Hand-over note after the visit to a neurosurgery and spine department. Its surgeons work through a microscope for hours and lose time whenever the view has to be moved.

They need a robotic surgical microscope on a counterweighted, wheeled floor stand with six braked axes. We expect to sell 300 a year.

**In use**
- The surgeon floats the head with one hand while holding a button. The head's two tilts must follow that hand at up to 40°/s, and also make fine shifts on command.
- The viewing axis must reach 1,100 mm from the stand's turning axis with the front lens 1,300 mm above the floor.
- Working distance 200 to 600 mm, zoom range at least 5 to 1.
- Up to 4 kg of accessories on the head, balanced with or without them.
- An assistant on the right looks in too, and a stereo camera feeds a 24 inch touchscreen, which mounts by VESA 100.
- If power fails, nothing may move. Brakes and lamp must not depend on the computer.

**Room and mains**
- No more than 420 kg. It must pass a 2,100 mm high doorway and stand within a 1,100 mm circle on the floor, castors included.
- 230 V, at most 1,300 W, IP20. It is wiped with disinfectant daily.
- IEC 60601-1 applies. They asked about two points: no tipping on a 5° slope in any pose, and 120 mm of room for a foot under moving parts.

**Money and maker**
- Works cost below €45,000, with at most €200,000 for all tooling.
- We are a precision machining and instrument shop. Two fitters build each stand, so large units should be finished on the bench first.

The designer's answer:

**What the theatre asks of the arm**

1. *Load cases.* I take the equipped head as 14 kg, 4 kg of it accessories. Three cases size the stand: full reach, the head tilted 45° sideways, and accessories removed before the arm is rebalanced.

2. *Arm lengths.* The lower arm is 760 mm and swings 35° each way. The boom is 860 mm and moves from 44° down to 36° up. With the arm forward and the boom 16° up, the front lens is 1,300 mm high and the vertical swivel is 1,360 mm out. The optical axis lies 54 mm from the swivel, so at worst it reaches 1,306 mm.

**Balancing without a heavy stand**

3. *Where the boom's weight goes.* A weight on the boom's tail is simplest. But 43 kg there loads the elbow, 760 mm above the shoulder. On a lever 327 mm below the shoulder, linked to the boom by a parallel rod, it helps the balance instead. The tail position would need 43 × (760 + 327) / 320 = 146 kg more on the lower arm, which breaks the mass limit. The lever wins. Weights below the shoulder need room for a foot under them, though. With the shoulder 1,003 mm high the arm's weight would clear the plinth by 37 mm, 83 mm too little, so the column holds the shoulder at 1,088 mm.

4. *Changing accessories.* Both weights slide. For 4 kg plus an assistant's tube of about 2.1 kg, the lever's 43 kg moves 6.1 × 860 / 43 = 122 mm of its 134 mm. The arm's 20 kg moves 6.1 × 760 / 20 = 232 mm of its 250 mm. Lifting 43 kg at 44° takes 293 N and the drive gives 1,000 N. The screws are self-locking.

5. *Rods.* Two levelling rods and a bell crank keep the swivel plumb. The parallel rod carries an estimated 1.6 kN, still to be tested. Beside its tapped hole that is 1,600 / (15 × 19) = 5.6 MPa.

**Floating by hand, locked without power**

6. *Axes 1 to 3: brakes, no motors.* Geared motors would make the hand drag their friction along. The balanced arm needs only holding, so each axis has an 80 N m permanent-magnet brake that opens with 24 V. Removing 4 kg unbalances the boom by 4 × 9.81 × 0.86 = 34 N m. The shoulder holds arm and boom together, so it takes 4 × 9.81 × (0.86 + 0.76 sin 35°) = 51 N m, or 78 N m if the assistant's tube is off too. One brake would have only 2 N m to spare, and the column's bore takes no wider one, so the shoulder has two in line, with 160 N m. Axis 1 resists 80 / 1.39 = 58 N at the swivel at full reach.

7. *One pivot unit, used three times.* It has a hollow 50 mm shaft in two 30210 taper roller bearings. At the shoulder the shaft is 40 mm longer, and carries the second brake behind the first, into the console. Even if the whole stand, 3.6 kN, hung 200 mm out from these bearings, which are about 80 mm apart, the nearer one would carry 3.6 × 280 / 80 = 13 kN, well under its rating of more than 70 kN.

8. *Axis 4* is vertical and carries no gravity torque. It has 32008 bearings and a 15 N m brake. A dragged stop ring allows 225° each way.

**Aiming a head that hangs low**

9. *Axes 5 and 6: motors.* The head hangs 332 mm under axis 5. With its centre of mass assumed 100 mm to the side, 45° of tilt needs 14 × 9.81 × (0.332 sin 45° + 0.10 cos 45°) = 42 N m. The cranked arm and its drive bring that to an estimated 44 N m. A direct motor would need a hundred times the torque of the 0.42 N m motor I choose. Through a 160 to 1 strain-wave gear that motor gives 67 N m before losses. I rate the drive at 50 N m; the gear is rated at 52. At 45°/s the rotor turns at 1,200 rpm. The 1 N m brake could hold 160 N m at the output, so without power the gear's 52 N m is the limit.

10. *Same drive on axis 6.* Its load is smaller, but a second type would cost more in parts and spares. A force sensor under the grips leads both drives.

**Getting light to three viewers**

11. *Focus* moves one doublet (f 83) over a fixed negative lens (f −72). Going from 200 to 600 mm takes about 11 mm of its 13.5 mm stroke. Exchangeable objectives would interrupt surgery.

12. *Zoom* has two moving lens carriers and runs from 0.4 to 2.5 times. Motors and absolute scales replace a cam. Splitter cubes feed the camera and the assistant's port.

**Leads through moving joints**

13. The leads and light guide form a 15 mm bundle. With the leads of the weights and of axis 3 it is 23 mm across in the 25 mm bore of axis 2. Axis 4 has a 20 mm bore. Hoses at the elbow and head are locked at both ends and take up the swing in a bow.

**Making 300 a year**

- *Base, boom, cranked arm:* sand cast, the base in iron, the others in A356. All three need draft; base and boom also need openings that hold a core. The boom's arc gives about 115 mm of headroom over its pivot line.
- *Column, lower arm, rod guard:* 6063 extrusions, then machined.
- *Large covers:* ABS sheet formed over a tool. Injection moulds for shells up to 1.1 m high would eat the tooling money. Only small covers and grips are moulded.
- *Hood, plinth, chassis, doors:* laser-cut steel, folded where needed.
- *Levers and rods:* laser-cut steel, eyes reamed afterwards.
- *Shafts and pins:* turned, mostly C45. *Head frame and optical mounts:* milled 6061, with related seats cut in one set-up.
- *Hose ends:* sintered PA12, without tools.
- *Bought:* castors, bearings, brakes, gears, motors, encoders, rails, glass, lamp, computer, supplies, screen and stop button.

**Assembly and service**

1. Fit castors and cover to the base. Build the pivot units on the bench.
2. Bolt in axis 1, then turret plate and column, then axis 2.
3. Fit chassis and electrical units, plug in the harness and pass it through axis 2, then fit shell, rail, hood and screen.
4. Bench-build the lower arm with lever and weights, and hang it. The two fitters need a hoist for this, as the weights alone are 43 + 20 = 63 kg.
5. Add bell crank, boom and rods, then axis 4 as a unit.
6. Fit the tilt drives, the head with its bench-built optics, tubes and grips.
7. Draw the harness on to the head, close the covers, balance and test.

Lamps and battery have their own doors. The head board comes off with the back cover, so its leads plug in outside the head.

**Check against the brief**

- Reach: met, 1,306 mm at the required height.
- Working distance: met on paper, about 180 to 770 mm. Zoom: met, 6.25 to 1.
- Accessories: met on paper, 4 kg within both weights' strokes. The arm's weight has only 250 − 232 = 18 mm to spare, so the real head and tube must be weighed before the strokes are fixed.
- Tilt: met on paper, 45°/s. The torque margin is only 50 to 44 N m, so it is to be tested. The tilts have no hard stops; output encoders set the limits. Both need solid end stops, since a failed encoder could let a drive run on above the patient. This is **missed**: the 4 mm between gear and arm are taken by the encoder, so a place has to be found for stops that can halt a drive at full speed and bear the motor's 67 N m.
- Floating with one hand: to be tested, since hoses and bearings add drag.
- Fine shifts on command: not shown. Both tilts have motors for them, but their smallest steady step has to be measured.
- Power failure: to be tested. Brakes close and screws lock. When accessories and assistant's tube are both off and the weights haven't moved yet, the shoulder's two brakes have 2 × 80 = 160 N m against 78 N m. The boom's single brake has less in hand, 80 N m against 6.1 × 9.81 × 0.86 = 51 N m. Brakes and lamp work without the computer.
- Viewers: met. The assistant's port takes one channel, so that view has little depth. Screen: VESA 100, met.
- Mass: met, 370 kg.
- Doorway: met, about 1.99 m with the arm back and the boom level. There is no transport lock; the brake of axis 1 holds the turret.
- Floor circle: met, about 980 mm with castors turned outward.
- Supply: met on paper, (650 + 300) / 0.85 = 1,120 W. With every load at its peak the 24 V side takes 26.5 A, or 636 W, which a 600 W supply couldn't give.
- IP20: console vents are 6 mm wide; to be tested.
- 5° slope: to be tested. Balanced arms keep their centre of mass close to the shoulder in every pose.
- Foot room: met as drawn, but not yet with tolerances. The tightest gap is between the arm's weight and the plinth. The shoulder stands 85 mm higher than the arms alone would ask, which makes it 37 + 85 = 122 mm. The tolerances of cover, plinth and column have to be added up; if they exceed 2 mm, the column must grow. The console is as much taller, or its hood would meet the housing of axis 2.
- Disinfectant: to be tested on paint and plastics.
- Rest of IEC 60601-1: open. Earth bonding, leakage current and insulation need testing, and the risk file has to be written.
- Cost and tooling: not costed; both totals have to be worked out against €45,000 and €200,000 before release. Formed covers, repeated pivot and tilt units and laser-cut rods serve them.
- Other trade-offs: the tie link is unguarded where it crosses the arm, and the console shell comes off only after rail and screen. The link can shear a finger there, so it needs a guard, and safety for fingers is **missed**. Link and arm close like scissors through 109°, up to (46 + 13 cos 21°) / sin 21° = 162 mm from the link's pivot. A shape has to be found that covers this and still clears the level anchor at the shoulder. The parallel rod shears past the lever's edge in the same way, and needs a guard too.

**What comes next**

1. Work out whether both shoulder brakes and the boom's one hold with wear and a push on the head added.
2. Design the end stops of both tilts and the guards of tie link and parallel rod, which the model that follows doesn't have yet. Each prevents an injury, so they hold up its release.
3. Then check mass and the 5° slope again, with the shoulder at 1,088 mm.

design.py (build123d, millimetres) builds the pieces and their assembly, and ends with product, the parts list, where each made piece names the folder of its shop programs. Its other words: bodies: what moves as one, the first standing still; joins: how the copies of a body hold; joints: a tree, each at 0 in the pose drawn; stops: copies that meet at the end of a range; loops: pins that close a linkage; couples: gears, screws, belts and cables; followers: pushed along until they touch; springs: their two ends; cables: drawn only; order: each copy with the way it comes from, and how far; show: about six seconds of the product at work; slings: cloth or cord fast to two bodies; yearly: how many are made in a year; spec: the ratings, loads, sizes and flows of such a product; drives: what moves each axis; tools: tool points with their payload. Part 1 of 6:

FILE: design.py
"""Counterweighted operating microscope on a wheeled floor stand, with six braked axes."""
import math
from collections import defaultdict
from contextlib import contextmanager
from functools import cache

from build123d import *


# ---- Fasteners
PITCH = {2: 0.4, 2.5: 0.45, 3: 0.5, 4: 0.7, 5: 0.8, 6: 1, 8: 1.25, 10: 1.5, 12: 1.75, 16: 2}
CLEAR = {2: 2.4, 2.5: 2.9, 3: 3.4, 4: 4.5, 5: 5.5, 6: 6.6, 8: 9, 10: 11}
CAP_HEAD = {2: (3.8, 1.5), 2.5: (4.5, 2), 3: (5.5, 2.5), 4: (7, 3), 5: (8.5, 4), 6: (10, 5), 8: (13, 6), 10: (16, 8)}  # ISO 4762: head, key
BUTTON_HEAD = {3: (5.7, 1.65, 2), 4: (7.6, 2.2, 2.5), 5: (9.5, 2.75, 3), 6: (10.5, 3.3, 4)}  # ISO 7380: head, height, key
SINK = {3: 6.5, 4: 8, 5: 10, 6: 11, 8: 15, 10: 18}  # counterbores
NEEDLE = {10: (14, 10), 12: (16, 10), 16: (22, 16)}  # drawn cups HK1010, HK1210 and HK1616: outside, width
EYE_PINS, EYE_PIN_THREAD = {10: (28, 14.7), 12: (40, 20)}, 10  # ISO 8735: length, and how much of it is pressed in; depth of the M6 thread in its end
WASHER_4, LARGE_WASHERS = (4.3, 9, 0.8), {5: (5.3, 15, 1.2), 6: (6.4, 18, 1.6)}  # ISO 7089 and ISO 7093
TIGHT, NEEDLE_TIGHT, BOND = 0.02, 0.03, 0.04  # interference of a press fit and of a drawn cup; play of a seat for retaining compound

# ---- Pose, in degrees
BASE_TURN = -4
ARM_ANGLE = 61  # from level
BOOM_ANGLE = 34.2
SWIVEL_TURN = -13
SIDE_TILT = -3
SCREEN_TURN, SCREEN_LEAN = 51, 9
CASTOR_TURNS = (-20, -6, 170, 25)

# ---- Links of the stand
AXIS_2 = (27, 100, 1088)  # on the middle plane of the arms; so high that a foot has room under the weights
ARM_LENGTH = 760
ARM_TAIL = 327  # axis 2 to the lever's pivot
BOOM_LENGTH = 860
BOOM_TAIL = 385  # elbow to the parallel rod
TIE_AT, TIE_BUSH = 260, 20
LEVEL_LOW, LEVEL_HIGH = 72, 130  # arms of the bell crank
ARM_SWING, BOOM_SWING = 35, (-44, 36)  # each way from upright; down and up from level
FOLD = (21, 130)  # least and most angle between lower arm and boom

# ---- Base
BASE_HALF, BASE_LOBE, BASE_WAIST, BASE_BAY = 370, 266, 258, 105
BASE_TOP, BASE_RIM, BASE_UNDER, BASE_BELLY = 198, 177, 148, 48
BASE_SEAT, BASE_WELL, BASE_HUB = 125, 172, 210
COVER_WALL, MOULD_WALL = 3, 2.5  # of formed and of moulded covers
CASTOR_AT, CASTOR_TOP, CASTOR_TRAIL = 262, 146, 42
WHEEL_D, WHEEL_WIDE, WHEEL_GAP = 136, 26, 32

# ---- Pivot unit of axes 1, 2 and 3; z = 0 is its output face
PIVOT_BEARING = (50, 90, 21.75, 17, 20)  # 30210: bore, outside, width, cup, cone
PIVOT_D, PIVOT_PLAY, PIVOT_FLANGE_D = 120, 0.12, 156
PIVOT_END, PIVOT_FLANGE, PIVOT_SEAT, PIVOT_BACK = -21, -98, -110, -125
PIVOT_CONES, SEAL_T = (-26, -112), 0.5
PIVOT_OUT_D, PIVOT_SPIGOT, PIVOT_BORE, PIVOT_STUB, PIVOT_TIP = 80, 40, 25, 40, -175
PIVOT_OUT_PCD, PIVOT_END_PCD, PIVOT_FLANGE_PCD = 62, 105, 138
PIVOT_DOWEL_ANGLE, PIVOT_PIN, PIVOT_PIN_DEEP = 30, 10, 22
PIVOT_BRAKE = (118, 40, 40, 105, 6)  # outside, length, bore, screw circle, screws
PIVOT_KEY = (12, 6, 25, 3.9)  # DIN 6885-3: width, height, length, depth in the shaft
STOP_R, STOP_PIN = 68, 8
READER = (20, 34, 10, 26)  # encoder head: depth, length, height, between its screws

# ---- Turret and console
TURRET_Z, PLATE = 235, 19.05
COLUMN_W, COLUMN_D, COLUMN_SIDE, COLUMN_TOP = 150, 80, 12, 1175
COLUMN_PORTS = (62, 27)
COLUMN_BACK = AXIS_2[1] - 30 + PIVOT_SEAT
CONSOLE_BACK = COLUMN_BACK - COLUMN_D
CONSOLE_X, CONSOLE_HALF, CONSOLE_Z = -96, 212, (210, 1306)
CONSOLE_DEEP, CONSOLE_BOW, CONSOLE_LEAN = 168, 68, 0.02
CONSOLE_FACETS = ((127, 0, 10), (137, 7, 8), (195, 12, 12), (CONSOLE_HALF, 44, 12))  # half width, set back from the front, radius
CHASSIS_T, CHASSIS_HALF, CHASSIS_LOW, CHASSIS_TOP, CHASSIS_LIP, CHASSIS_SHELF = 4.76, 208.4, 219, 1296, 32, 105
SHEET = 1.52
PLINTH_X, PLINTH_BACK, PLINTH_Z = (-118, 108), 250, (204, 322)
PLINTH_SLIT = (194, 200, 215, 260)
PLINTH_SLOPE = (-40, 266)  # x where the top starts to fall away under the lever, z where it meets the side
PLINTH_HOLE, BUSHING_D, SMALL_BUSHING_D, GLAND = (70, 280), 24, 12, 16
HOOD_BACK, HOOD_LOW = -8, 1180
RAIL_D, RAIL_BENDS, RAIL_SLOPE = 25.4, (50, 50, 100, 100), 13.5
RAIL_X, RAIL_DEEP, RAIL_Z, RAIL_BAR = (-572, 185), 372, 940, 165
SCREEN, SCREEN_POST = (516, 356, 42), (-98, -152)
VESA = 100

# ---- Lower arm, lever and weights
ARM_W, ARM_T, ARM_WALL, ARM_EDGE, ARM_END = 92, 60, 9, 5, -560
HOSE_AT = 472
HOSES = {"elbow": 38, "top": 38, "tilt": 22}
CUFF, HOSE_FITTING = (43, 24, 20), (25, 9, 30, 24)  # the elbow hose's cuffs: outside, length, depth of the seat; the head hose's fittings: thread, its length, outside, length
SADDLE_H, LOW_SADDLE_H = 16, 10.6  # of the harness over its cable ties' feet
LEVEL_ROD_T, CRANK_T, CRANK_Z = 12.7, 15.88, 4
HIGH_ROD_EYE, HIGH_ROD_ARCH = 10.5, (38, 77)  # radius of the upper rod's ends; its lower and upper edge over the line of its eyes
GUARD, GUARD_X, GUARD_SCREWS = (19, 20.5, 2), (60, 698), (100, 285, 470, 655)  # channel for the lower rod: width, depth, wall; its ends and screws along the arm
ROD_PIN, ROD_PIN_DEEP, ROD_SPACER = 16, 14, (16.3, 22, 45)  # the parallel rod's pins, their seat in the lever, and the sleeve beside the rod in the boom
CLEVIS_H, CLEVIS_GAP, CLEVIS_SCREWS = 36, 20, ((-4, -33), (20, -33))
WEIGHT_2_AT, WEIGHT_3_AT, WEIGHT_3_SIDE = -320, -405, -15  # middles of their strokes
STROKE_2, STROKE_3 = 250, 134  # from the head without the assistant's tube to the head with it and the whole payload
WEIGHT, WEIGHT_GAP, WEIGHT_PLATE = (180, 180, 89), 4, 31.75
SLIDE_H, SCREW_H, SCREW_D, SCREW_LEAD = 28, 46, 12, 2
BRACKET, BRACKET_SCREWS = (16, 88, 97), 36
RAIL_PITCH, RAIL_GAUGE, RAIL_SHIFT = 60, 60, {STROKE_2: -15, STROKE_3: 0}  # the arm's holes keep clear of those for axis 3
NEMA_23 = (57, 76, 47.14, 38.1)  # side, length, holes, pilot
LEVER_OUTLINE = ((88, -88, 80), (88, 90, 80), (-598, 90, 24), (-612, 0, 160), (-562, -116, 50), (-190, -116, 200))
LEVER_POSTS = ((-130, 55), (-130, -70), (-580, 44))
LEVER_COVER_H = 198

# ---- Boom: an arc of one section
BOOM_CENTRE = (395, -1669)
BOOM_R = (1785, 1846, 1887)  # underside, crease, top
BOOM_HALF = (42, 50, 33)
BOOM_WALL, BOOM_ENDS = 6, (116.3, 71.6)
EAR_IN, EAR_OUT = 34, 48
HINGE_BEARING = (25, 47, 12)  # 6005
HINGE_SHOULDER, HINGE_FLOAT = 42.5, 0.3  # bore behind the bearings; the elbow's rear seat is so much deeper
ELBOW_SLEEVE = 31
BOOM_STOP_R, BOOM_PIN, BUFFER_D, TIP_STOP_R = 110, 12, 25, 100
EAR_RIM = (9, 2.5)  # width and depth of the step round the elbow's ears
BOOM_HOSE_ANGLE, BOOM_HATCH_ANGLE, BOOM_HATCH_HALF = 77, 92, 2.3
BOOM_SEAM, TAIL_SEAM_AT = (2.4, 0.8), (-355, -39)  # width and depth of the boom's seams; where one crosses its tail
KEEL_SEAM = (BOOM_HATCH_ANGLE - BOOM_HATCH_HALF - 0.1, 78.5)  # the other runs from the hatch to the tip's opening

# ---- Axis 4; z = 0 is the housing's lower face
SWIVEL_AT, SWIVEL_Y = (69, -89), -62  # from the tip pivot; from axis 1
SWIVEL_BEARING = (40, 68, 19, 14.5, 19)  # 32008
SWIVEL_D, SWIVEL_LENGTH, SWIVEL_FLAT, SWIVEL_ROOM = 101, 198, 46, 88
SWIVEL_CONES, SWIVEL_BRAKE_Z, CAGE_ROOM = (6, 124), 136, (61, 5)
SEAM_DEEP = 0.5
SWIVEL_BRAKE, SWIVEL_RING_D = (86, 32, 32, 77, 4), 48
SWIVEL_KEY = (10, 6, 20, 3.7)
SWIVEL_SCREWS = ((-12, 46), (12, 46), (-12, 90), (12, 90))
COLLAR_D, COLLAR_Z, COLLAR_PCD = 98, (-48, -34, -1), 46  # underside, floor, rim
SWIVEL_RANGE, DRAG_R, DRAG_PIN, DRAG_T = 225, 41, 6, 10
TIP_PLATE, TIP_PCD = 25.4, 48

# ---- Tilt drives of axes 5 and 6; z = 0 is the gear's output face
GEAR_D, GEAR_FLANGE_D, GEAR_OUT_D, GEAR_RATIO = 74, 92, 62, 160
GEAR_FRONT, GEAR_SEAT, GEAR_BACK, GEAR_IN = -6, -21, -46.5, -49.5
GEAR_PCD, GEAR_OUT_PCD, GEAR_BORE, GEAR_PILOT = 84, 46, 14, 2
GEAR_PLATE, GEAR_FOOT, GEAR_FOOT_SCREWS = 15.88, 52, (-23, 0, 23)  # thickness, axis to its foot, screws in the foot
TILT_RING, TILT_LEAD_ANGLE, TILT_LEAD_HOLE = (76, 1.6), 225, 4.5  # encoder on the output: outside and thickness of its two rings; the way of its lead
STATOR, ROTOR_BORE, STACK_Z = (50, 14, 22), 26, -73  # outside, stack, over the windings
CASE_END, CAN_D, CASE_PCD = -88, 58, 66
ROTOR_BEARING, ROTOR_BEARING_Z = (15, 24, 5), -84  # 6802
MOTOR_BRAKE = (56, 20, 12, 50, 3)
SERVO_BOARD, BOARD_GAP = (50, 50), 6
AXIS_5_OUT, AXIS_6 = 64, (-3, 12, -332)
TILT_BOX = (-56, 60, -62, -24, 60)  # left, right, underside, front, back
CRANK_DEEP, CRANK_WALL, CRANK_PAD, CRANK_LID = 38, 6, 14, 3.04
CRANK_OUTLINE = ((52, -46, 40), (52, 46, 40), (-40, 46, 40), (-70, 24, 30), (-128, 22, 40), (-152, -22, 150), (-216, -88, 330), (-274, -196, 26),
                 (-172, -292, 30), (-168, -368, 10), (-18, -368, 8), (-18, -296, 8), (-72, -296, 20), (-180, -182, 8), (-142, -116, 260), (-74, -58, 60))
CRANK_BOSSES = ((40, -25), (30, 32), (-31, 38), (-88, 15), (-156, -38), (-199, -84), (-233, -136), (-260, -192), (-219, -237), (-173, -280), (-148, -360), (-62, -360), (-67, -304), (-114, -264),
                (-157, -218), (-165, -141), (-126, -93), (-47, -47))  # all round the rim, so that the cover closes the section

# ---- Head; the origin is where axis 6 meets the gear's output face
HEAD_X, HEAD_PLATE, HEAD_WALL = (-2, 102), 12.7, 9
HEAD_BACK = 120
HEAD_OUTLINE = ((-56, -112, 4), (HEAD_BACK, -112, 24), (HEAD_BACK, 30, 30), (80, 57, 30), (-46, 57, 4), (-84, 16, 4))
HEAD_SCREWS, HEAD_PINS = ((-36, -107.5), (80, -107.5), (115.5, 13), (-34, 52.5), (-73.6, -10)), ((20, -107.5), (40, 52.5))
OPTIC_X, OPTIC_Y, STEREO_BASE, BEAM_D = 50, 14, 22, 14
DECK_T, FOCUS_T, ZOOM_T, ZOOM_ROOM = 7, 11, 6.35, 38.5
SLIDE_GAUGE, LENS_SCREW_Y, LAMP_AT = 18, 29, (0, -18)  # between the three lens slides; from the optical axis
LEG_Y, FOCUS_LEG, ZOOM_LEG = (24, 34), (26, 17.5), (25.5, 13)  # the leg of a lens carrier: front and back; its height, and that of its carriage's middle
LENS_RAIL, LENS_CARRIAGE = (7, 4.8, 38, 15), (17, 22.5, 8, 1.5)  # miniature size 7: width, height, length, pitch; width, length, height of its top and of its skirt
SPINE_HALF, SPINE_T, RAIL_SEAT = 33.5, 8, 0.8
LENS_SPRING = (0.4, 5, 19, 44, 22)  # wire, outside, active coils, free length, length as drawn
LENS_SCALE, LENS_READER = (0.5, 7, 23), (6, 15, 14)  # absolute linear encoder of each zoom carrier
FOCUS_STROKE, LENS_SCREW_LEAD = 13.5, 0.5
FOCUS_LENS = (46, 20, 38, 292)  # diameter, thickness, radii of its upper and lower face
FRONT_LENS = (50, 8, 50, 45)  # diameter, thickness at the rim, radius and width of its hollow
FOCUS_BARREL = (49.4, 9.4, 1)  # holds the focus lens down in the head's floor: outside, length, lip
ZOOM_LENS, OBJECTIVE_D, OBJECTIVE_PILOT = (16, 4.5), 75, (55, 2)
ZOOM_FOCALS, MAGNIFICATIONS = (32, -16), (0.4, 2.5)  # of the fixed and the moving lenses; least and most
CUBE, MIRROR_T = 16, 2
HEAD_BOARD, HEAD_BOARD_AT, BACK_COVER_T = (58, 88), (52, -38), 4.76
PORT_Z, PORT_D, PORT_BORE, PORT_ELBOW, PORT_BEND, PORT_ROLL, TUBE_ROLL = 10, 42, 19, 208, 34, 22, -77
TUBE_HINGE, TUBE_LINK, TUBE_W, TUBE_HUB, TUBE_WAIST, FORK_W = (-26, 22), 60, 50, 18, 10.5, 68
FORK_MIRROR_Z, TUBE_SWING, HALF_ANGLE_R = 42, 90, 6.5
TUBE_SPIGOT, PORT_SPIGOT, KNUCKLE_SPIGOT, SEAT, TUBE_RING, MOUNT_H = 44, 36, 26, 8, 9, 25
DOVETAIL = (1.8, 1.2, 3.8)  # groove of a spigot: its depth, and where its floor starts and ends under the seat's face
DISC, EYE_DISC, DISC_SET = (5.2, 10, 0.5, 0.75), (4.2, 8, 0.4, 0.6), 0.75  # disc springs: bore, outside, thickness, height; part of their rise that is pressed flat
EYE_DISCS, EYE_STACK, EYE_SINK = 6, 3, 2.5  # under the eye bridge: discs in series, their height when pressed half flat, the depth of their seat
LINING, EYE_WASHER = (22, 35, 0.5), (18.2, 21.5, 0.5)
TUBE_FOLDS = {"main": (34, 52), "assistant": (-8, 28)}  # of the link in its lower and its upper fork
EYE_BASE, EYE_BASES, EYE_ARM, PRISM_H, HOLDER_H = 62, (55, 75), 30, 24, 19.05
YOKE_AT, YOKE_HALF, STALK_LENGTH, STALK_RISE = (42, -22, 79), 58, 122, 9
FORCE_SENSOR, SENSOR_SEAT = (42, 10, 34), 2  # outside, height, screw circle
GRIP_TURNS, GRIP_OUT, GRIP_DROP = {-1: (-35, 0, -49), 1: (-41, -8, 34)}, 42, 4
FOOT_PANEL_AT, FOOT_PANEL_TURN = (1630, -85), 2

UP = (Align.CENTER, Align.CENTER, Align.MIN)
DOWN = (Align.CENTER, Align.CENTER, Align.MAX)
FLIP = Rot(180, 0, 0)
FACING = {"+z": Rot(0, 0, 0), "-z": FLIP, "+x": Rot(0, 90, 0), "-x": Rot(0, -90, 0), "+y": Rot(-90, 0, 0), "-y": Rot(90, 0, 0)}


# ================================================================ Drawing aids
def polar(r, degrees, centre=(0, 0)):
    return centre[0] + r * math.cos(math.radians(degrees)), centre[1] + r * math.sin(math.radians(degrees))


def circle_of(d, count, start=0):
    return [polar(d / 2, start + 360 * k / count) for k in range(count)]


def grid(dx, dy, centre=(0, 0)):
    return [(centre[0] + i * dx / 2, centre[1] + j * dy / 2) for i in (-1, 1) for j in (-1, 1)]


def on(facing, level, points):
    """Places on a face that looks the given way, each with its z out of the face; points hold the two other coordinates."""
    k = "xyz".index(facing[1])
    return [Pos(*p[:k], level, *p[k:]) * FACING[facing] for p in points]


def rounded(corners, inset=0.0, plane=Plane.XY):
    """The face inside corners (x, y, radius), drawn smaller all round by inset."""
    points = [Vector(c[0], c[1]) for c in corners]
    sense = math.copysign(1, sum(a.cross(b).Z for a, b in zip(points, points[1:] + points[:1])))
    bends = []
    for k, corner in enumerate(corners):
        a, b = (points[k] - points[k - 1]).normalized(), (points[(k + 1) % len(points)] - points[k]).normalized()
        turn = math.atan2(a.cross(b).Z, a.dot(b))
        across = Vector(-a.Y - b.Y, a.X + b.X).normalized()
        tip = points[k] + across * (sense * inset / math.cos(turn / 2))
        r = max(corner[2] - inset * sense * math.copysign(1, turn), 1) if corner[2] else 0
        back = r * abs(math.tan(turn / 2))
        bends.append((tip - a * back, tip + across * math.copysign(r / math.cos(turn / 2) - r, turn), tip + b * back, r))
    edges = []
    for (start, middle, end, r), following in zip(bends, bends[1:] + bends[:1]):
        if r:
            edges.append(Edge.make_three_point_arc(start, middle, end))
        if (following[0] - end).length > 1e-6:
            edges.append(Edge.make_line(end, following[0]))
    face = Face(Wire(edges))
    return plane * (face if face.normal_at().Z > 0 else -face)


def oblong(x0, x1, y0, y1, r):
    return (x0, y0, r), (x1, y0, r), (x1, y1, r), (x0, y1, r)


def slab(corners, z0, z1, inset=0.0, plane=Plane.XY, mode=Mode.ADD):
    extrude(rounded(corners, inset, plane.offset(z0)), amount=z1 - z0, dir=plane.z_dir, mode=mode)


def drafted(corners, z0, z1, inset=0.0, draft=1.5, edge=0.0, plane=Plane.XY):
    """A solid that narrows from z0 to z1, with its edge at z1 rounded."""
    ends = [rounded(corners, inset + lean, plane.offset(z)) for z, lean in ((z0, 0), (z1, abs(z1 - z0) * math.tan(math.radians(draft))))]
    solid = Solid.make_loft([f.outer_wire() for f in ends], ruled=True)
    if edge:
        solid = solid.fillet(edge, [e for e in solid.edges() if abs(plane.to_local_coords(e.center()).Z - z1) < 1e-3])
    return solid


def lathe(outside, inside=(), edge=0.5):
    """The half section of a round piece from steps (diameter, from z, to z), its outer corners chamfered."""
    line = [(d / 2, z) for d, *ends in outside for z in ends]
    line += [(d / 2, z) for d, *ends in inside for z in ends][::-1] or [(0, line[-1][1]), (0, line[0][1])]
    points = [Vector(p) for p, before in zip(line, line[-1:] + line) if p != before]
    sense = sum(a.cross(b).Z for a, b in zip(points, points[1:] + points[:1]))
    broken = []
    for k, p in enumerate(points):
        a, b = p - points[k - 1], points[(k + 1) % len(points)] - p
        if edge and p.X and a.cross(b).Z * sense > 0 and abs(a.dot(b)) < 1e-9 and min(a.length, b.length) > 1.9 * edge:
            broken += [p - a.normalized() * edge, p + b.normalized() * edge]
        else:
            broken.append(p)
    return Plane.XZ * Face(Wire.make_polygon(broken))


def drilled(places, d, depth):
    with Locations(*places):
        Cylinder(d / 2, depth, align=DOWN, mode=Mode.SUBTRACT)


def tapped(places, m, depth, blind=True):
    """Threads at their major diameter; under a blind one the core hole runs on for two pitches."""
    drilled(places, m, depth)
    if blind:
        drilled(places, round(m - PITCH[m], 1), depth + 2 * PITCH[m])


def reamed(places, d, depth):
    """Blind holes for dowels; the pilot hole runs on under them."""
    drilled(places, d - TIGHT, depth)
    drilled(places, d - 0.2, depth + 1)


def slip_fit(places, d, depth):
    """Blind holes that go over dowels."""
    drilled(places, d + TIGHT, depth)
    drilled(places, d - 0.2, depth + 1)


def sunk(places, m, depth, sink):
    drilled(places, CLEAR[m], depth)
    drilled(places, SINK[m], sink)


def arc_slot(r, width, start, end, z0, z1):
    with BuildSketch(Plane.XY.offset(z0), mode=Mode.PRIVATE) as slot:
        SlotArc(Edge.make_three_point_arc(*(polar(r, a) for a in (start, (start + end) / 2, end))), width)
    extrude(slot.sketch, amount=z1 - z0, dir=(0, 0, 1), mode=Mode.SUBTRACT)


def keyseat(key, d, z):
    """A closed keyseat on the +x side of a shaft."""
    wide, _, long, deep = key
    slab(oblong(-wide / 2, wide / 2, z - long / 2, z + long / 2, wide / 2), d / 2 - deep, d, plane=Plane.YZ, mode=Mode.SUBTRACT)


def top_edges(part, axis=Axis.Z, end=-1):
    return part.faces().filter_by(axis).sort_by(axis)[end].outer_wire().edges()


def thread(place, d, depth, male=False, pitch=None):
    """A thread from a place down its z."""
    ends = [[round(v, 3) for v in p.position] for p in (place, place * Pos(0, 0, -depth))]
    return {"male": male, "d": d, "pitch": pitch or PITCH[d], "from": ends[0], "to": ends[1]}


def pressed_height(disc):
    _, _, t, high = disc
    return high - DISC_SET * (high - t)


# ================================================================ Standard parts
def socket(key, top, depth):
    extrude(Plane.XY.offset(top) * Face(Wire.make_polygon(circle_of(key / math.cos(math.pi / 6), 6))), amount=-depth, mode=Mode.SUBTRACT)


@cache
def make_screw(m, length):
    head, key = CAP_HEAD[m]
    with BuildPart() as screw:
        revolve(lathe([(m, -length, 0), (head, 0, m)], edge=0.1 * m), Axis.Z)
        socket(key, m, 0.55 * m)
    return screw.part


@cache
def make_button_screw(m, length):
    head, high, key = BUTTON_HEAD[m]
    with BuildPart() as screw:
        revolve(rounded(((0, -length, 0), (m / 2, -length, 0), (m / 2, 0, 0), (head / 2, 0, 0), (head / 2, high, 0.85 * high), (0, high, 0)), plane=Plane.XZ), Axis.Z)
        socket(key, high, 0.6 * high)
    return screw.part


@cache
def make_set_screw(m, length):
    with BuildPart() as screw:
        revolve(lathe([(m, -length, 0)], edge=0.1 * m), Axis.Z)
        socket(m / 2, 0, 0.45 * m)
    return screw.part


@cache
def make_cone_screw(length):
    """Its point lies on z = 0."""
    with BuildPart() as screw:
        revolve(rounded(((0, 0, 0), (0.5, 0, 0), (2, 1.5, 0), (2, length - 0.4, 0), (1.6, length, 0), (0, length, 0)), plane=Plane.XZ), Axis.Z)
        socket(2, length, 1.8)
    return screw.part


@cache
def make_eye_pin(d):
    """A hardened and ground dowel that needles run on; z = 0 is the face that it is pressed into."""
    long, deep = EYE_PINS[d]
    with BuildPart() as pin:
        revolve(lathe([(d, -deep, long - deep)]), Axis.Z)
        drilled(on("+z", long - deep, [(0, 0)]), 6, EYE_PIN_THREAD)
    return pin.part


@cache
def make_tapping_screw(d, length):
    with BuildPart() as screw:
        revolve(rounded(((0, -length, 0), (0.1 * d, -length, 0), (d / 2, 0.8 * d - length, 0), (d / 2, 0, 0), (0.95 * d, 0, 0), (0.95 * d, 0.83 * d, 0.4 * d), (0, 0.83 * d, 0)), plane=Plane.XZ), Axis.Z)
    return screw.part


@cache
def make_hole_plug(d):
    with BuildPart() as plug:
        revolve(lathe([(d + 0.15, -6, 0), (d + 3.5, 0, 1.5)], edge=0.4), Axis.Z)
    return plug.part


@cache
def make_cable_bushing(d):
    with BuildPart() as bushing:
        revolve(lathe([(d + 0.2, -6.3, 0), (d + 4, 0, 2)], [(d - 4, -6.3, 2)], edge=0.4), Axis.Z)
    return bushing.part


@cache
def make_cable_gland():
    with BuildPart() as gland:
        revolve(lathe([(GLAND, -10, 0), (22, 0, 5), (20, 5, 22)], [(9, -10, 22)]), Axis.Z)
    return gland.part


@cache
def make_cable_tie(high):
    """On its saddle, closed round the harness, which runs along x."""
    with BuildPart() as tie:
        slab(oblong(-9.5, 9.5, -9.5, 9.5, 2), 0, 3)
        slab(oblong(-4, 4, -4, 4, 1), 2, high - 7.6)
        with Locations(Pos(0, 0, high) * FACING["+x"]):
            Cylinder(8.8, 4.8)
            Cylinder(7.5, 10, mode=Mode.SUBTRACT)
    return tie.part


@cache
def make_hose_fitting():
    """Its claws snap into a groove of the corrugated hose; they are left out."""
    m, threaded, outside, long = HOSE_FITTING
    with BuildPart() as fitting:
        revolve(lathe([(m, -threaded, 0), (outside, 0, long)], [(19, -threaded, 4), (HOSES["tilt"] + 0.2, 4, long)]), Axis.Z)
    return fitting.part


@cache
def make_disc_spring(size):
    """Drawn higher than it sits; its screw presses it down."""
    bore, outside, t, high = size
    with BuildPart() as disc:
        revolve(rounded(((bore / 2, high - t, 0), (outside / 2, 0, 0), (outside / 2, t, 0), (bore / 2, high, 0)), plane=Plane.XZ), Axis.Z)
    return disc.part


@cache
def make_dowel(d, length):
    with BuildPart() as pin:
        revolve(lathe([(d, 0, length)], edge=0.06 * d), Axis.Z)
    return pin.part


@cache
def make_ring(bore, outside, width, edge=0.3):
    with BuildPart() as ring:
        revolve(lathe([(outside, 0, width)], [(bore, 0, width)], edge), Axis.Z)
    return ring.part


def make_needle_bearing(d):
    """Its seat closes it down on an m6 pin, so that it runs with next to no play."""
    return make_ring(d + 0.01, *NEEDLE[d])


def make_inner_ring(bore, outside, width):
    return make_ring(bore, bore + 0.32 * (outside - bore), width, 0.3)


def make_outer_ring(bore, outside, width):
    return make_ring(bore + 0.32 * (outside - bore) + 0.1, outside, width, 0.1)


def raceway(bearing, z):
    bore, outside = bearing[:2]
    return outside / 2 - 0.2 * (outside - bore) + 0.28 * z


@cache
def make_cup(bearing):
    """Outer ring of a taper roller bearing, its back on z = 0."""
    _, outside, _, wide, _ = bearing
    with BuildPart() as cup:
        revolve(rounded(((raceway(bearing, 0), 0, 0), (outside / 2, 0, 1), (outside / 2, wide, 0), (raceway(bearing, wide), wide, 0)), plane=Plane.XZ), Axis.Z)
    return cup.part


@cache
def make_cone(bearing):
    """Inner ring with its rollers and cage."""
    bore, _, total, _, wide = bearing
    low, high = total - wide + 1, total - 4
    with BuildPart() as cone:
        revolve(rounded(((bore / 2, total - wide, 0), (bore / 2 + 4, total - wide, 0), (raceway(bearing, low) - 0.05, low, 0), (raceway(bearing, high) - 0.05, high, 0),
                         (bore / 2 + 8, high, 0), (bore / 2 + 8, total, 0), (bore / 2, total, 1)), plane=Plane.XZ), Axis.Z)
    return cone.part


@cache
def make_seal_ring(bearing):
    """Is clamped with the cone, and its lip runs on the cup's face."""
    bore, outside, total, wide, _ = bearing
    with BuildPart() as ring:
        revolve(lathe([(outside - 1.2, wide + 0.02, total + SEAL_T)], [(outside - 2.2, wide + 0.02, total), (bore + 0.2, total, total + SEAL_T)], edge=0), Axis.Z)
    return ring.part


@cache
def make_locknut(m, outside, high):
    """Slotted round nut, DIN 981."""
    with BuildPart() as nut:
        revolve(lathe([(outside, 0, high)], [(m, 0, high)]), Axis.Z)
        with PolarLocations(outside / 2, 4):
            Box(5, 6, high, align=UP, mode=Mode.SUBTRACT)
    return nut.part


@cache
def make_key(key):
    wide, high, long, _ = key
    with BuildPart() as piece:
        slab(oblong(-long / 2, long / 2, -wide / 2, wide / 2, wide / 2), 0, high, inset=-TIGHT / 2)
    return piece.part


def reader_holes(ring_d):
    return [(ring_d / 2 + READER[0] / 2, y * READER[3] / 2) for y in (-1, 1)]


@cache
def make_brake_field(brake, ring_d=0):
    """Field of a permanent-magnet brake: it bolts on by z = 0, and the encoder's head sits on its back."""
    outside, long, bore, pcd, m = brake
    with BuildPart() as field:
        revolve(lathe([(outside, 0, long)], [(pcd - 1.6 * m, 0, 0.3 * long), (1.35 * bore + 1, 0.3 * long, long)]), Axis.Z)
        drilled(on("+z", long, circle_of(pcd, 4, 45)), CLEAR[m], long)
        if ring_d:
            drilled(on("+z", long, reader_holes(ring_d)), 3, 8)
    return field.part


@cache
def make_brake_armature(brake, key=None):
    _, long, bore, pcd, m = brake
    with BuildPart() as armature:
        revolve(lathe([(pcd - 1.6 * m - 2, 1, 0.3 * long), (1.35 * bore, 0.3 * long, long)], [(bore, 1, long)]), Axis.Z)
        if key:
            slab(oblong(0, bore / 2 + key[1] - key[3] + 0.2, -key[0] / 2 - TIGHT, key[0] / 2 + TIGHT, 0), 0, long, mode=Mode.SUBTRACT)
    return armature.part


@cache
def make_encoder_head(ring_d):
    deep, long, high, _ = READER
    with BuildPart() as head:
        slab(oblong(ring_d / 2 + 0.3, ring_d / 2 + deep - 4, -long / 2, long / 2, 3), 0, high)
        drilled(on("+z", high, reader_holes(ring_d)), CLEAR[3], high)
    return head.part


# ================================================================ Base
def base_plan():
    side = ((-BASE_LOBE, -BASE_HALF, 26), (-BASE_BAY, -BASE_WAIST, 150), (BASE_BAY, -BASE_WAIST, 150), (BASE_LOBE, -BASE_HALF, 26))
    return [(*polar(math.hypot(x, y), math.degrees(math.atan2(y, x)) + 90 * k), r) for k in range(4) for x, y, r in side]


CASTORS = [polar(CASTOR_AT * math.sqrt(2), 90 * k - 45) for k in range(4)]
BASE_DECK, BASE_STOCK = BASE_TOP - COVER_WALL, 2
BASE_CLAMPS = circle_of(640, 4, 45)  # holes that it is screwed down by for milling


def round_plan(d, centre=(0, 0)):
    return oblong(centre[0] - d / 2, centre[0] + d / 2, centre[1] - d / 2, centre[1] + d / 2, d / 2)


def cone(d, z0, z1, centre=(0, 0), draft=2, mode=Mode.ADD):
    """A boss or a cored hole, d across at z0 and narrower toward z1."""
    small = d - 2 * abs(z1 - z0) * math.tan(math.radians(draft))
    add(Solid.make_cone(d / 2, small / 2, abs(z1 - z0), Plane((*centre, z0), z_dir=(0, 0, z1 - z0))), mode=mode)


def base_core():
    """The stepped hole for axis 1, with a print at each end."""
    with BuildPart() as core:
        cone(BASE_WELL + 4, BASE_RIM, BASE_DECK + 30)
        cone(BASE_WELL + 4, BASE_RIM, BASE_SEAT + BASE_STOCK)
        cone(PIVOT_D - 6, BASE_SEAT + BASE_STOCK, BASE_SEAT - 16)
        cone(PIVOT_D + 10, BASE_SEAT - 16, BASE_SEAT - 60)
    return core.part


@cache
def base_casting(stock):
    belly = [(*polar(BASE_WAIST + 8, 22.5 + 45 * k), 60) for k in range(8)]
    with BuildPart() as casting:
        add(drafted(base_plan(), BASE_RIM, BASE_UNDER, inset=1, draft=6, edge=6))
        add(drafted(belly, BASE_UNDER + 1, BASE_BELLY, draft=8, edge=8))
        add(drafted(belly, BASE_BELLY - 1, BASE_UNDER, inset=30, draft=3, edge=8), mode=Mode.SUBTRACT)
        cone(BASE_HUB, BASE_UNDER + 1, BASE_SEAT - 30)
        cone(BASE_HUB, BASE_RIM - 1, BASE_DECK)
        for centre in CASTORS:
            cone(70, BASE_RIM - 1, BASE_DECK, centre)
            cone(46, BASE_UNDER + 1, CASTOR_TOP - stock, centre)
        roots = [e for z in (BASE_RIM, BASE_UNDER) for face in casting.faces().filter_by(Axis.Z) if abs(face.center().Z - z) < 0.01 for wire in face.inner_wires() for e in wire.edges()]
        fillet(roots, 2)
        add(base_core(), mode=Mode.SUBTRACT)
    return casting.part


@cache
def make_base_frame():
    with BuildPart() as frame:
        add(base_casting(0))
        drilled(on("+z", BASE_SEAT + BASE_STOCK, [(0, 0)]), PIVOT_FLANGE_D + 4, BASE_STOCK)
        drilled(on("+z", BASE_SEAT, [(0, 0)]), PIVOT_D + PIVOT_PLAY, 16)
        tapped(on("+z", BASE_SEAT, circle_of(PIVOT_FLANGE_PCD, 4, 45)), 8, 16)
        tapped(on("-z", CASTOR_TOP, CASTORS), 16, 30)
        drilled(on("+z", BASE_RIM, BASE_CLAMPS), 6.6, BASE_RIM - BASE_UNDER)
    return frame.part


def base_skin(wall):
    return drafted(base_plan(), BASE_RIM + 0.6, BASE_TOP - wall, inset=wall, draft=12, edge=9 - wall)


@cache
def make_base_cover():
    with BuildPart() as cover:
        add(base_skin(0))
        add(base_skin(COVER_WALL), mode=Mode.SUBTRACT)
        drilled(on("+z", BASE_TOP, [(0, 0)]), BASE_WELL + 6, 5)
    return cover.part


WHEEL_AT = (CASTOR_TRAIL, 0, WHEEL_D / 2 - CASTOR_TOP)


@cache
def make_castor_stem():
    with BuildPart() as stem:
        revolve(lathe([(20, -40, -4), (38, -4, 0), (16, 0, 25)]), Axis.Z)
    return stem.part


@cache
def make_castor_fork():
    x, _, z = WHEEL_AT
    with BuildPart() as fork:
        slab(round_plan(WHEEL_D - 6, (x, z)), 1 - WHEEL_GAP / 2, WHEEL_GAP / 2 - 1, plane=Plane.XZ)
        with Locations((0, 0, -4.1)):
            Cylinder(WHEEL_GAP / 2 - 1.4, 60, align=DOWN)
        slab(((x + 55, z - 32, 0), (x + 76, z - 40, 3), (x + 79, z - 32, 3), (x + 58, z - 16, 0)), -14, 14, plane=Plane.XZ)  # brake pedal
        slab(((x + 58, z - 12, 0), (x + 76, z - 8, 5), (x + 72, z + 26, 8), (x + 52, z + 32, 0)), -13, 13, plane=Plane.XZ)  # its release
        drilled(on("+z", 0, [(0, 0)]), 20.1, 40.1)
        drilled(on("-y", -WHEEL_GAP, [(x, z)]), 12.1, 2 * WHEEL_GAP)
    return fork.part


@cache
def make_castor_wheels():
    rim, face = WHEEL_D / 2 - 8, WHEEL_GAP / 2 + WHEEL_WIDE
    half = ((6, WHEEL_GAP / 2, 0), (rim, WHEEL_GAP / 2, 0), (rim, face + 1, 2), (rim - 7, face + 1, 0), (20, face - 3, 0), (18, face + 1, 2), (0, face + 3, 0))
    with BuildPart() as wheels:
        revolve(rounded([*half, *((r, -z, f) for r, z, f in half[::-1])], plane=Plane.XZ), Axis.Z)
    return wheels.part


@cache
def make_castor_tyre():
    with BuildPart() as tyre:
        revolve(rounded(((WHEEL_D / 2 - 8, 0, 0), (WHEEL_D / 2, 0, 3), (WHEEL_D / 2, WHEEL_WIDE, 5), (WHEEL_D / 2 - 8, WHEEL_WIDE, 0)), plane=Plane.XZ), Axis.Z)
    return tyre.part


# ================================================================ Pivot unit of axes 1, 2 and 3
PIVOT_CUPS = (PIVOT_CONES[0] - PIVOT_BEARING[2], PIVOT_CONES[1] + PIVOT_BEARING[2])
PIVOT_KEY_Z = PIVOT_BACK - PIVOT_BRAKE[1] / 2
PIVOT_RING_D = 62
PIVOT_THREAD = (PIVOT_BACK + 1, PIVOT_CONES[1] + 1)
PIVOT_DOWEL = polar(PIVOT_END_PCD / 2, PIVOT_DOWEL_ANGLE)


@cache
def make_pivot_housing():
    seat = PIVOT_BEARING[1] - TIGHT
    with BuildPart() as housing:
        revolve(lathe([(PIVOT_D, PIVOT_BACK, PIVOT_SEAT), (PIVOT_FLANGE_D, PIVOT_SEAT, PIVOT_FLANGE), (PIVOT_D, PIVOT_FLANGE, PIVOT_END)],
                      [(seat, PIVOT_BACK, PIVOT_CUPS[1]), (80, PIVOT_CUPS[1], PIVOT_CUPS[0]), (seat, PIVOT_CUPS[0], PIVOT_END)]), Axis.Z)
        drilled(on("+z", PIVOT_FLANGE, circle_of(PIVOT_FLANGE_PCD, 4, 45)), CLEAR[8], PIVOT_FLANGE - PIVOT_SEAT)
        tapped(on("+z", PIVOT_END, circle_of(PIVOT_END_PCD, 6)), 6, 15)
        reamed(on("+z", PIVOT_END, [PIVOT_DOWEL]), PIVOT_PIN, PIVOT_PIN_DEEP)
        tapped(on("-z", PIVOT_BACK, circle_of(PIVOT_BRAKE[3], 4, 45)), 6, 13)
    return housing.part


def braked_shaft(brakes):
    """Its stub is as long as the brakes on it need."""
    bore, shoulder, tip = PIVOT_BEARING[0], PIVOT_CONES[0] + SEAL_T, PIVOT_TIP - (brakes - 1) * PIVOT_BRAKE[1]
    start, end = PIVOT_THREAD
    with BuildPart() as shaft:
        revolve(lathe([(PIVOT_STUB - BOND, tip, start), (bore, start, end), (bore - 2.4, end, end + 3), (bore + TIGHT, end + 3, shoulder),
                       (62, shoulder, -22), (PIVOT_OUT_D, -22, 0), (PIVOT_SPIGOT - 0.03, 0, 5)], [(PIVOT_BORE, tip, 5)]), Axis.Z)
        tapped(on("+z", 0, circle_of(PIVOT_OUT_PCD, 6)), 8, 14)
        for k in range(brakes):
            keyseat(PIVOT_KEY, PIVOT_STUB, PIVOT_KEY_Z - k * PIVOT_BRAKE[1])
    return shaft.part


@cache
def make_pivot_shaft():
    return braked_shaft(1)


@cache
def make_shoulder_shaft():
    return braked_shaft(2)


# ================================================================ Turret and console
TURRET_TOP = TURRET_Z + PLATE
COLUMN_AT = (AXIS_2[0], COLUMN_BACK - COLUMN_D / 2)
COLUMN_FOOT = grid(*(2 * v for v in COLUMN_PORTS), COLUMN_AT)
COLUMN_LENGTH = COLUMN_TOP - TURRET_TOP
COLUMN_SCREWS = [(x, z) for x in (-40, 40) for z in (330, 760, 1000)]  # the chassis hangs on these
RAIL_SCREWS = [RAIL_Z - 28, RAIL_Z + 28]
BLOWER_SCREWS = [(-8, 1079), (8, 1095)]
PLINTH_SCREWS = [(y, TURRET_Z + PLATE / 2) for y in (0, 150)]
TURRET_STOP = polar(PIVOT_END_PCD / 2, PIVOT_DOWEL_ANGLE + 180)


@cache
def make_turret_plate():
    left, right, front = PLINTH_X[0] + SHEET, PLINTH_X[1] - SHEET, CONSOLE_BACK - 90
    with BuildPart() as plate:
        slab(oblong(left, right, front, PLINTH_BACK - 8, 15), 0, PLATE)
        drilled(on("+z", PLATE, [(0, 0)]), PIVOT_SPIGOT + TIGHT, PLATE)
        sunk(on("+z", PLATE, circle_of(PIVOT_OUT_PCD, 6)), 8, PLATE, 9)
        sunk(on("-z", 0, COLUMN_FOOT), 10, PLATE, 10.5)
        drilled(on("+z", PLATE, [TURRET_STOP]), PIVOT_PIN - TIGHT, PLATE)
        for facing, x in (("-x", left), ("+x", right)):
            tapped(on(facing, x, [(y, z - TURRET_Z) for y, z in PLINTH_SCREWS]), 4, 10)
    return plate.part


def column_section():
    """Outline and hollows of the column's profile: a ribbed box with four screw ports."""
    x, y = COLUMN_W / 2, COLUMN_D / 2
    middle = oblong(-22, 22, 10 - y, y - 10, 5)
    side = ((28, 10 - y, 4), (52, 10 - y, 4), (52, -16, 4), (x - COLUMN_SIDE, -16, 4), (x - COLUMN_SIDE, 16, 4), (52, 16, 4), (52, y - 10, 4), (28, y - 10, 4))
    return oblong(-x, x, -y, y, 8), [middle, side, [(-u, v, r) for u, v, r in side]]


@cache
def make_column():
    outline, hollows = column_section()
    ports, bore = grid(*(2 * v for v in COLUMN_PORTS)), (0, AXIS_2[2] - TURRET_TOP)
    with BuildPart() as column:
        slab(outline, 0, COLUMN_LENGTH)
        for hollow in hollows:
            slab(hollow, 0, COLUMN_LENGTH, mode=Mode.SUBTRACT)
        drilled(on("-z", 0, ports), 10 - PITCH[10], COLUMN_LENGTH)
        tapped(on("-z", 0, ports), 10, 30, blind=False)
        drilled(on("+y", COLUMN_D / 2, [bore]), PIVOT_D + PIVOT_PLAY, COLUMN_D)
        slab(oblong(-3, 3, bore[1] - PIVOT_D / 2 - 4, bore[1], 3), -COLUMN_D / 2, COLUMN_D / 2, plane=XZ_BACK, mode=Mode.SUBTRACT)  # for the lead of the front brake
        tapped(on("+y", COLUMN_D / 2, [(x, bore[1] + z) for x, z in circle_of(PIVOT_FLANGE_PCD, 4, 45)]), 8, 18)
        tapped(on("-y", -COLUMN_D / 2, [(x, z - TURRET_TOP) for x, z in COLUMN_SCREWS]), 6, 10, blind=False)
        for facing, x in (("-x", -1), ("+x", 1)):
            tapped(on(facing, x * COLUMN_W / 2, [(0, z - TURRET_TOP) for z in RAIL_SCREWS]), 8, COLUMN_SIDE, blind=False)
        tapped(on("+x", COLUMN_W / 2, [(y, z - TURRET_TOP) for y, z in BLOWER_SCREWS]), 5, COLUMN_SIDE, blind=False)
    return column.part


def folded(legs, t, z0, z1, plane=Plane.XY):
    """A strip of sheet, bent at a radius of one thickness; legs are the corners of its outer face, turning left."""
    points = [Vector(p) for p in legs]
    ways = [(b - a).normalized() for a, b in zip(points, points[1:])]
    sides = [Vector(-w.Y, w.X) for w in ways]
    inner = [p + (a + b) * (t / (1 + a.dot(b))) for p, a, b in zip(points, sides[:1] + sides, sides + sides[-1:])]
    bent = lambda k, r: r if 0 < k < len(points) - 1 else 0
    slab([*((p.X, p.Y, bent(k, 2 * t)) for k, p in enumerate(points)), *[(p.X, p.Y, bent(k, t)) for k, p in enumerate(inner)][::-1]], z0, z1, plane=plane)


XZ_BACK = Plane((0, 0, 0), (1, 0, 0), (0, -1, 0))  # sketches in x and z; its normal looks to the front


@cache
def make_plinth_cover():
    (left, right), (low, top), (ridge, eaves), gap = PLINTH_X, PLINTH_Z, PLINTH_SLOPE, 2 * SHEET + 1
    down = Vector(left - ridge, eaves - top).normalized()
    over, under = (Vector(ridge, top) + down * 14 + Vector(down.Y, -down.X) * side for side in (3, -3))
    with BuildPart() as cover:
        folded(((right, low), (right, top), (ridge, top), (left, eaves), (left, low)), SHEET, gap - PLINTH_BACK, -CONSOLE_BACK - 1, XZ_BACK)
        folded(((PLINTH_BACK, low), (PLINTH_BACK, top), (PLINTH_BACK - 20, top)), SHEET, ridge + gap, right - gap, Plane.YZ)
        slab(((left + gap, low, 0), (ridge + gap, low, 0), (ridge + gap, top - gap - 1, 0), (left + gap, eaves - gap - 1, 0)), -PLINTH_BACK, SHEET - PLINTH_BACK, plane=XZ_BACK)
        slab(((under.X, low, 0), (right + 5, low, 0), (right + 5, top + 5, 0), (over.X, top + 5, 0), (over.X, over.Y, 0), (under.X, under.Y, 0)), -COLUMN_BACK - 1, 5 - CONSOLE_BACK, plane=XZ_BACK,
             mode=Mode.SUBTRACT)  # round the column
        slab(oblong(*PLINTH_SLIT, 3), right - SHEET, right, plane=Plane.YZ, mode=Mode.SUBTRACT)
        for facing, x in (("-x", left), ("+x", right)):
            drilled(on(facing, x, PLINTH_SCREWS), CLEAR[4], SHEET)
        drilled(on("+y", PLINTH_BACK, [PLINTH_HOLE]), GLAND + 0.3, SHEET)
    return cover.part


# Units on the chassis: middle x and z, width, height, depth
UNITS = {"Power supply": (12, 404, 180, 100, 50), "Backup supply": (-196, 410, 140, 100, 110), "Lamp module": (-178, 630, 220, 260, 150),
         "Computer": (-185, 1145, 200, 220, 95), "Video unit": (5, 1210, 130, 80, 90)}
DOORS, DOOR_LAP = {"Lamp module": (170, 180), "Backup supply": (110, 70)}, 18  # the lamps and the battery are changed through these openings
FANS, FAN_HOLES = ((-232, 860), (-132, 860)), 71.5
STAND_BOARD, STAND_BOARD_AT = (176, 120), (12, 838)
INLET_AT, EARTH_AT, VIDEO_AT, CABLE_HOLE, BLOWER_LEAD = (-250, 300), (-190, 300), (-145, 300), (-70, 276), (82, 1205)

STOP_AT, STOP_D = (COLUMN_AT[1] + 16, 1235), 22  # on the hood's left side
STOP_BRACKET_T, STOP_SCREWS = 3.42, grid(20, 36, (-272, STOP_AT[1] - 5))
INLET_EARS, EARTH_SCREW = ((0, -20), (0, 20)), (-205, 326)
SHELL_SCREWS = [(CONSOLE_BACK - 22, z) for z in (330, 720, 1205)]
POST_GRID = (48, 24)
POST_SCREWS = grid(*POST_GRID, SCREEN_POST)
EAR = 3.7


def unit_screws(name):
    x, z, wide, high, _ = UNITS[name]
    return grid(wide - 24, high + 14, (x, z))


def door_screws(name, centre=(0, 0)):
    return grid(*(side + DOOR_LAP for side in DOORS[name]), centre)


def board_holes(size):
    return grid(size[0] - 10, size[1] - 10)


STAND_POSTS = board_holes(STAND_BOARD) + [(0, -35), (0, 35)]  # two more bear the push on the middle plugs


def slot(x, z, long):
    """A vent that is too narrow for a finger."""
    return oblong(x - long / 2, x + long / 2, z - 3, z + 3, 3)


@cache
def make_chassis():
    t, left, right, back = CHASSIS_T, CONSOLE_X - CHASSIS_HALF, CONSOLE_X + CHASSIS_HALF, CONSOLE_BACK
    face = lambda points: on("+y", back, points)
    with BuildPart() as chassis:
        folded(((right, back - CHASSIS_LIP), (right, back), (left, back), (left, back - CHASSIS_LIP)), t, CHASSIS_LOW, CHASSIS_TOP - 3 * t)
        folded(((back, CHASSIS_TOP - 30), (back, CHASSIS_TOP), (back - CHASSIS_SHELF, CHASSIS_TOP)), t, left + 3 * t, right - 3 * t, Plane.YZ)
        slab(oblong(PLINTH_X[0], right + 5, back - CHASSIS_LIP - 5, back + 5, 0), CHASSIS_LOW, TURRET_TOP, mode=Mode.SUBTRACT)  # it stands on the turret plate
        for points, d in (([(COLUMN_AT[0] + x, z) for x, z in COLUMN_SCREWS] + [EARTH_AT], CLEAR[6]), ([(AXIS_2[0], AXIS_2[2])], PIVOT_D + 14), ([CABLE_HOLE], BUSHING_D), ([BLOWER_LEAD], SMALL_BUSHING_D),
                          ([VIDEO_AT], GLAND + 0.3)):
            drilled(face(points), d, t)
        tapped(face([p for name in UNITS for p in unit_screws(name)] + [p for fan in FANS for p in grid(FAN_HOLES, FAN_HOLES, fan)]
                    + [p for name in DOORS for p in door_screws(name, UNITS[name])] + [EARTH_SCREW]), 4, t, blind=False)
        tapped(face([(STAND_BOARD_AT[0] + x, STAND_BOARD_AT[1] + z) for x, z in STAND_POSTS] + [(INLET_AT[0], INLET_AT[1] + z) for _, z in INLET_EARS]), 3, t, blind=False)
        cuts = [slot(x, z + 11 * k, 52) for x, z in FANS for k in range(-3, 4)]  # air out
        cuts += [slot(x, CHASSIS_LOW + 12 * k, 64) for x in (-245, -170) for k in range(1, 5)]  # air in
        for name, (wide, high) in DOORS.items():
            x, z, *_ = UNITS[name]
            cuts.append(oblong(x - wide / 2, x + wide / 2, z - high / 2, z + high / 2, 8))
        cuts.append(oblong(INLET_AT[0] - 23.75, INLET_AT[0] + 23.75, INLET_AT[1] - 13.75, INLET_AT[1] + 13.75, 2))  # IEC 60320 inlet module
        extrude([rounded(cut, plane=XZ_BACK.offset(-back)) for cut in cuts], amount=t, mode=Mode.SUBTRACT)
        for facing, x in (("-x", left), ("+x", right)):
            tapped(on(facing, x, SHELL_SCREWS), 4, t, blind=False)
        tapped(on("+z", CHASSIS_TOP, POST_SCREWS), 4, t, blind=False)
        tapped(face(STOP_SCREWS), 4, t, blind=False)
        drilled(on("+z", CHASSIS_TOP, [SCREEN_POST]), BUSHING_D, t)
    return chassis.part


def door_plate(name):
    x, y = (side / 2 + DOOR_LAP for side in DOORS[name])
    slab(oblong(-x, x, -y, y, 8), 0, SHEET)
    drilled(on("+z", SHEET, door_screws(name)), CLEAR[4], SHEET)


@cache
def make_lamp_door():
    """The lamp module's fan blows out through it."""
    with BuildPart() as door:
        door_plate("Lamp module")
        extrude([rounded(slot(u, 14 * k, 70)) for u in (-40, 40) for k in range(-5, 6)], amount=SHEET, mode=Mode.SUBTRACT)
    return door.part


@cache
def make_battery_door():
    with BuildPart() as door:
        door_plate("Backup supply")
    return door.part


@cache
def make_stop_bracket():
    """Lies behind the hood's side, and takes a blow on the stop button into the chassis."""
    left, (y, z) = CONSOLE_X - CHASSIS_HALF + SHEET, STOP_AT
    with BuildPart() as bracket:
        folded(((left, y + 26), (left, CONSOLE_BACK), (left + 52, CONSOLE_BACK)), STOP_BRACKET_T, z - 42, z + 42)
        drilled(on("-x", left, [STOP_AT]), STOP_D + 0.3, STOP_BRACKET_T)
        drilled(on("-y", CONSOLE_BACK, STOP_SCREWS), CLEAR[4], STOP_BRACKET_T)
    return bracket.part


@cache
def make_stop_body():
    """Collar and barrel of a 22 mm panel button (IEC 60947-5-5); z = 0 is the panel's front."""
    with BuildPart() as body:
        revolve(lathe([(STOP_D, -13, 0), (29.5, 0, 11)], [(12, -13, 3), (21.2, 3, 9.5), (18.2, 9.5, 11)], edge=0.3), Axis.Z)
    return body.part


@cache
def make_stop_head():
    with BuildPart() as head:
        revolve(rounded(((0, 8, 0), (10.5, 8, 0), (10.5, 9.5, 0), (9.05, 9.5, 0), (9.05, 20, 0), (20, 20, 1.5), (20, 39, 9), (0, 39, 0)), plane=Plane.XZ), Axis.Z)
    return head.part


@cache
def make_stop_contacts():
    with BuildPart() as contacts:
        slab(oblong(-14.75, 14.75, -14.75, 14.75, 2), -19, -13)
        slab(oblong(-4.85, 4.85, -19, 19, 0), -47, -19)
    return contacts.part


@cache
def make_unit(name):
    """A cased unit with two mounting ears; its back is z = 0."""
    _, _, wide, high, deep = UNITS[name]
    with BuildPart() as case:
        slab(oblong(-wide / 2, wide / 2, -high / 2, high / 2, 4), 0, deep)
        slab(oblong(-wide / 2, wide / 2, -high / 2 - 14, high / 2 + 14, 4), 0, EAR)
        drilled(on("+z", EAR, grid(wide - 24, high + 14)), CLEAR[4], EAR)
        with Locations((0, 0, deep)), GridLocations(10, 1, 7, 1):
            Box(4, high / 2, 2, mode=Mode.SUBTRACT)
    return case.part


@cache
def make_fan():
    with BuildPart() as fan:
        slab(oblong(-40, 40, -40, 40, 4), 0, 25)
        drilled(on("+z", 25, [(0, 0)]), 76, 25)
        Cylinder(15, 23, align=UP)
        with Locations((0, 0, 12)), PolarLocations(26, 7):
            Box(26, 18, 1.5, rotation=(35, 0, 0))
        drilled(on("+z", 25, grid(FAN_HOLES, FAN_HOLES)), CLEAR[4], 25)
    return fan.part


@cache
def make_mains_inlet():
    with BuildPart() as inlet:
        slab(oblong(-23.5, 23.5, -13.5, 13.5, 2), -32, 0)
        slab(oblong(-25.75, 25.75, -15.5, 15.5, 3), 0, 3)
        slab(oblong(-6, 6, -25, 25, 5), 0, 3)
        drilled(on("+z", 3, INLET_EARS), CLEAR[3], 3)
        slab(oblong(-22, -5, -12, 12, 3), -14, 3, mode=Mode.SUBTRACT)
        slab(oblong(-3, 4, -12, 12, 1), 3, 4)  # fuse drawer
        slab(oblong(8, 21, -9, 9, 1), 3, 7)  # switch
    return inlet.part


@cache
def make_earth_pin():
    """Equipotential pin, DIN 42801."""
    with BuildPart() as pin:
        revolve(lathe([(6, -14, 0), (14, 0, 4), (6, 4, 22)]), Axis.Z)
    return pin.part


@cache
def make_earth_terminal():
    with BuildPart() as lug:
        Cylinder(4, 0.8, align=UP)
        slab(oblong(-14, 0, -2.5, 2.5, 0), 0, 0.8)
        drilled(on("+z", 0.8, [(0, 0)]), 4.3, 0.8)
    return lug.part


@cache
def make_nut(m, across, high):
    with BuildPart() as nut:
        extrude(Face(Wire.make_polygon(circle_of(across / math.cos(math.pi / 6), 6))), amount=high)
        Hole(m / 2)
    return nut.part


@cache
def make_board(size, holes):
    with BuildPart() as board:
        slab(oblong(-size[0] / 2, size[0] / 2, -size[1] / 2, size[1] / 2, 3), 0, 1.6)
        drilled(on("+z", 1.6, holes), 3.2, 1.6)
    return board.part


def make_stand_board():
    return make_board(STAND_BOARD, tuple(STAND_POSTS))


@cache
def console_skin(wall, past=0):
    """The console's body, or the room in it: bowed from top to bottom, with three facets across."""
    low, top = CONSOLE_Z
    plans = []
    for z, deep in ((low, CONSOLE_DEEP - 1), ((low + top) / 2, CONSOLE_DEEP + CONSOLE_BOW), (top, CONSOLE_DEEP - 1)):
        side = [(min(half, CONSOLE_HALF - CONSOLE_LEAN * (deep - back)), back - deep, r) for half, back, r in CONSOLE_FACETS] + [(CONSOLE_HALF + 20 * CONSOLE_LEAN, 20, 0)]
        plans.append(rounded([(CONSOLE_X + hand * x, CONSOLE_BACK + y, r) for hand in (1, -1) for x, y, r in side[::hand]], wall, Plane.XY.offset(z)).outer_wire())
    skin = Solid.make_loft(plans).split(Plane((0, CONSOLE_BACK + past, 0), z_dir=(0, 1, 0)), Keep.BOTTOM)
    for z, up in ((low + wall, -1), (top - wall, 1)):
        skin = skin.split(Plane((0, CONSOLE_BACK, z - 0.01 * up), z_dir=(0, -CONSOLE_LEAN, up)), Keep.BOTTOM)
    return skin.fillet(8 - wall, [e for face in skin.faces().sort_by(Axis.Z)[::len(skin.faces()) - 1] for e in face.edges() if e.center().Y < CONSOLE_BACK - 1])


POST_Z = CHASSIS_TOP + SHEET


@cache
def make_console_shell():
    with BuildPart() as shell:
        add(console_skin(0))
        add(console_skin(COVER_WALL), mode=Mode.SUBTRACT)
        drilled(on("+z", CONSOLE_Z[1], [SCREEN_POST]), BUSHING_D + 6, 10)
        drilled(on("+z", CONSOLE_Z[1], POST_SCREWS), 11, 10)
        for facing, side in (("-x", -1), ("+x", 1)):
            drilled(on(facing, CONSOLE_X + side * CONSOLE_HALF, SHELL_SCREWS), CLEAR[4], 6)
    return shell.part


@cache
def make_console_hood():
    left, right, gap = CONSOLE_X - CHASSIS_HALF, CONSOLE_X + CHASSIS_HALF, 2 * SHEET + 1
    with BuildPart() as hood:
        folded(((right, HOOD_LOW), (right, POST_Z), (left, POST_Z), (left, HOOD_LOW)), SHEET, gap - HOOD_BACK, -CONSOLE_BACK - 1, XZ_BACK)
        folded(((HOOD_BACK, HOOD_LOW), (HOOD_BACK, POST_Z), (CONSOLE_BACK - CHASSIS_SHELF, POST_Z)), SHEET, left + 2 * gap, right - 2 * gap, Plane.YZ)
        drilled(on("+z", POST_Z, POST_SCREWS), CLEAR[4], SHEET)
        drilled(on("+z", POST_Z, [SCREEN_POST]), BUSHING_D, SHEET)
        drilled(on("+x", right, [(COLUMN_AT[1], BLOWER_LEAD[1])]), SMALL_BUSHING_D, SHEET)
        drilled(on("-x", left, [STOP_AT]), STOP_D + 0.3, SHEET)
    return hood.part


# ---- Push rail, in its own plane: y = 0 runs through its two ends
RAIL_ENDS = (COLUMN_AT[0] - COLUMN_W / 2, COLUMN_AT[0] + COLUMN_W / 2)
RAIL_FLANGE, RAIL_WALL, BAR_D, BAR_WALL = 6.35, 3, 19.05, 2
BAR_ENDS = (CONSOLE_X - CONSOLE_HALF - 1, CONSOLE_X + CONSOLE_HALF + 1)
HOOKS, HOOK, HOOK_T = (-490, -425), (55, 72), 2.66  # along the bar; reach and drop; sheet


@cache
def make_push_rail():
    left, right = RAIL_X
    with BuildPart() as rail:
        with BuildLine() as path:
            FilletPolyline((RAIL_ENDS[1] + 0.5, 0), (right, 0), (right, -RAIL_DEEP), (left, -RAIL_DEEP), (left, 0), (RAIL_ENDS[0] - 0.5, 0), radius=RAIL_BENDS)
        with BuildSketch(Plane.YZ.offset(RAIL_ENDS[1] + 0.5)):
            Circle(RAIL_D / 2)
            Circle(RAIL_D / 2 - RAIL_WALL, mode=Mode.SUBTRACT)
        sweep(path=path.wire())
    return rail.part
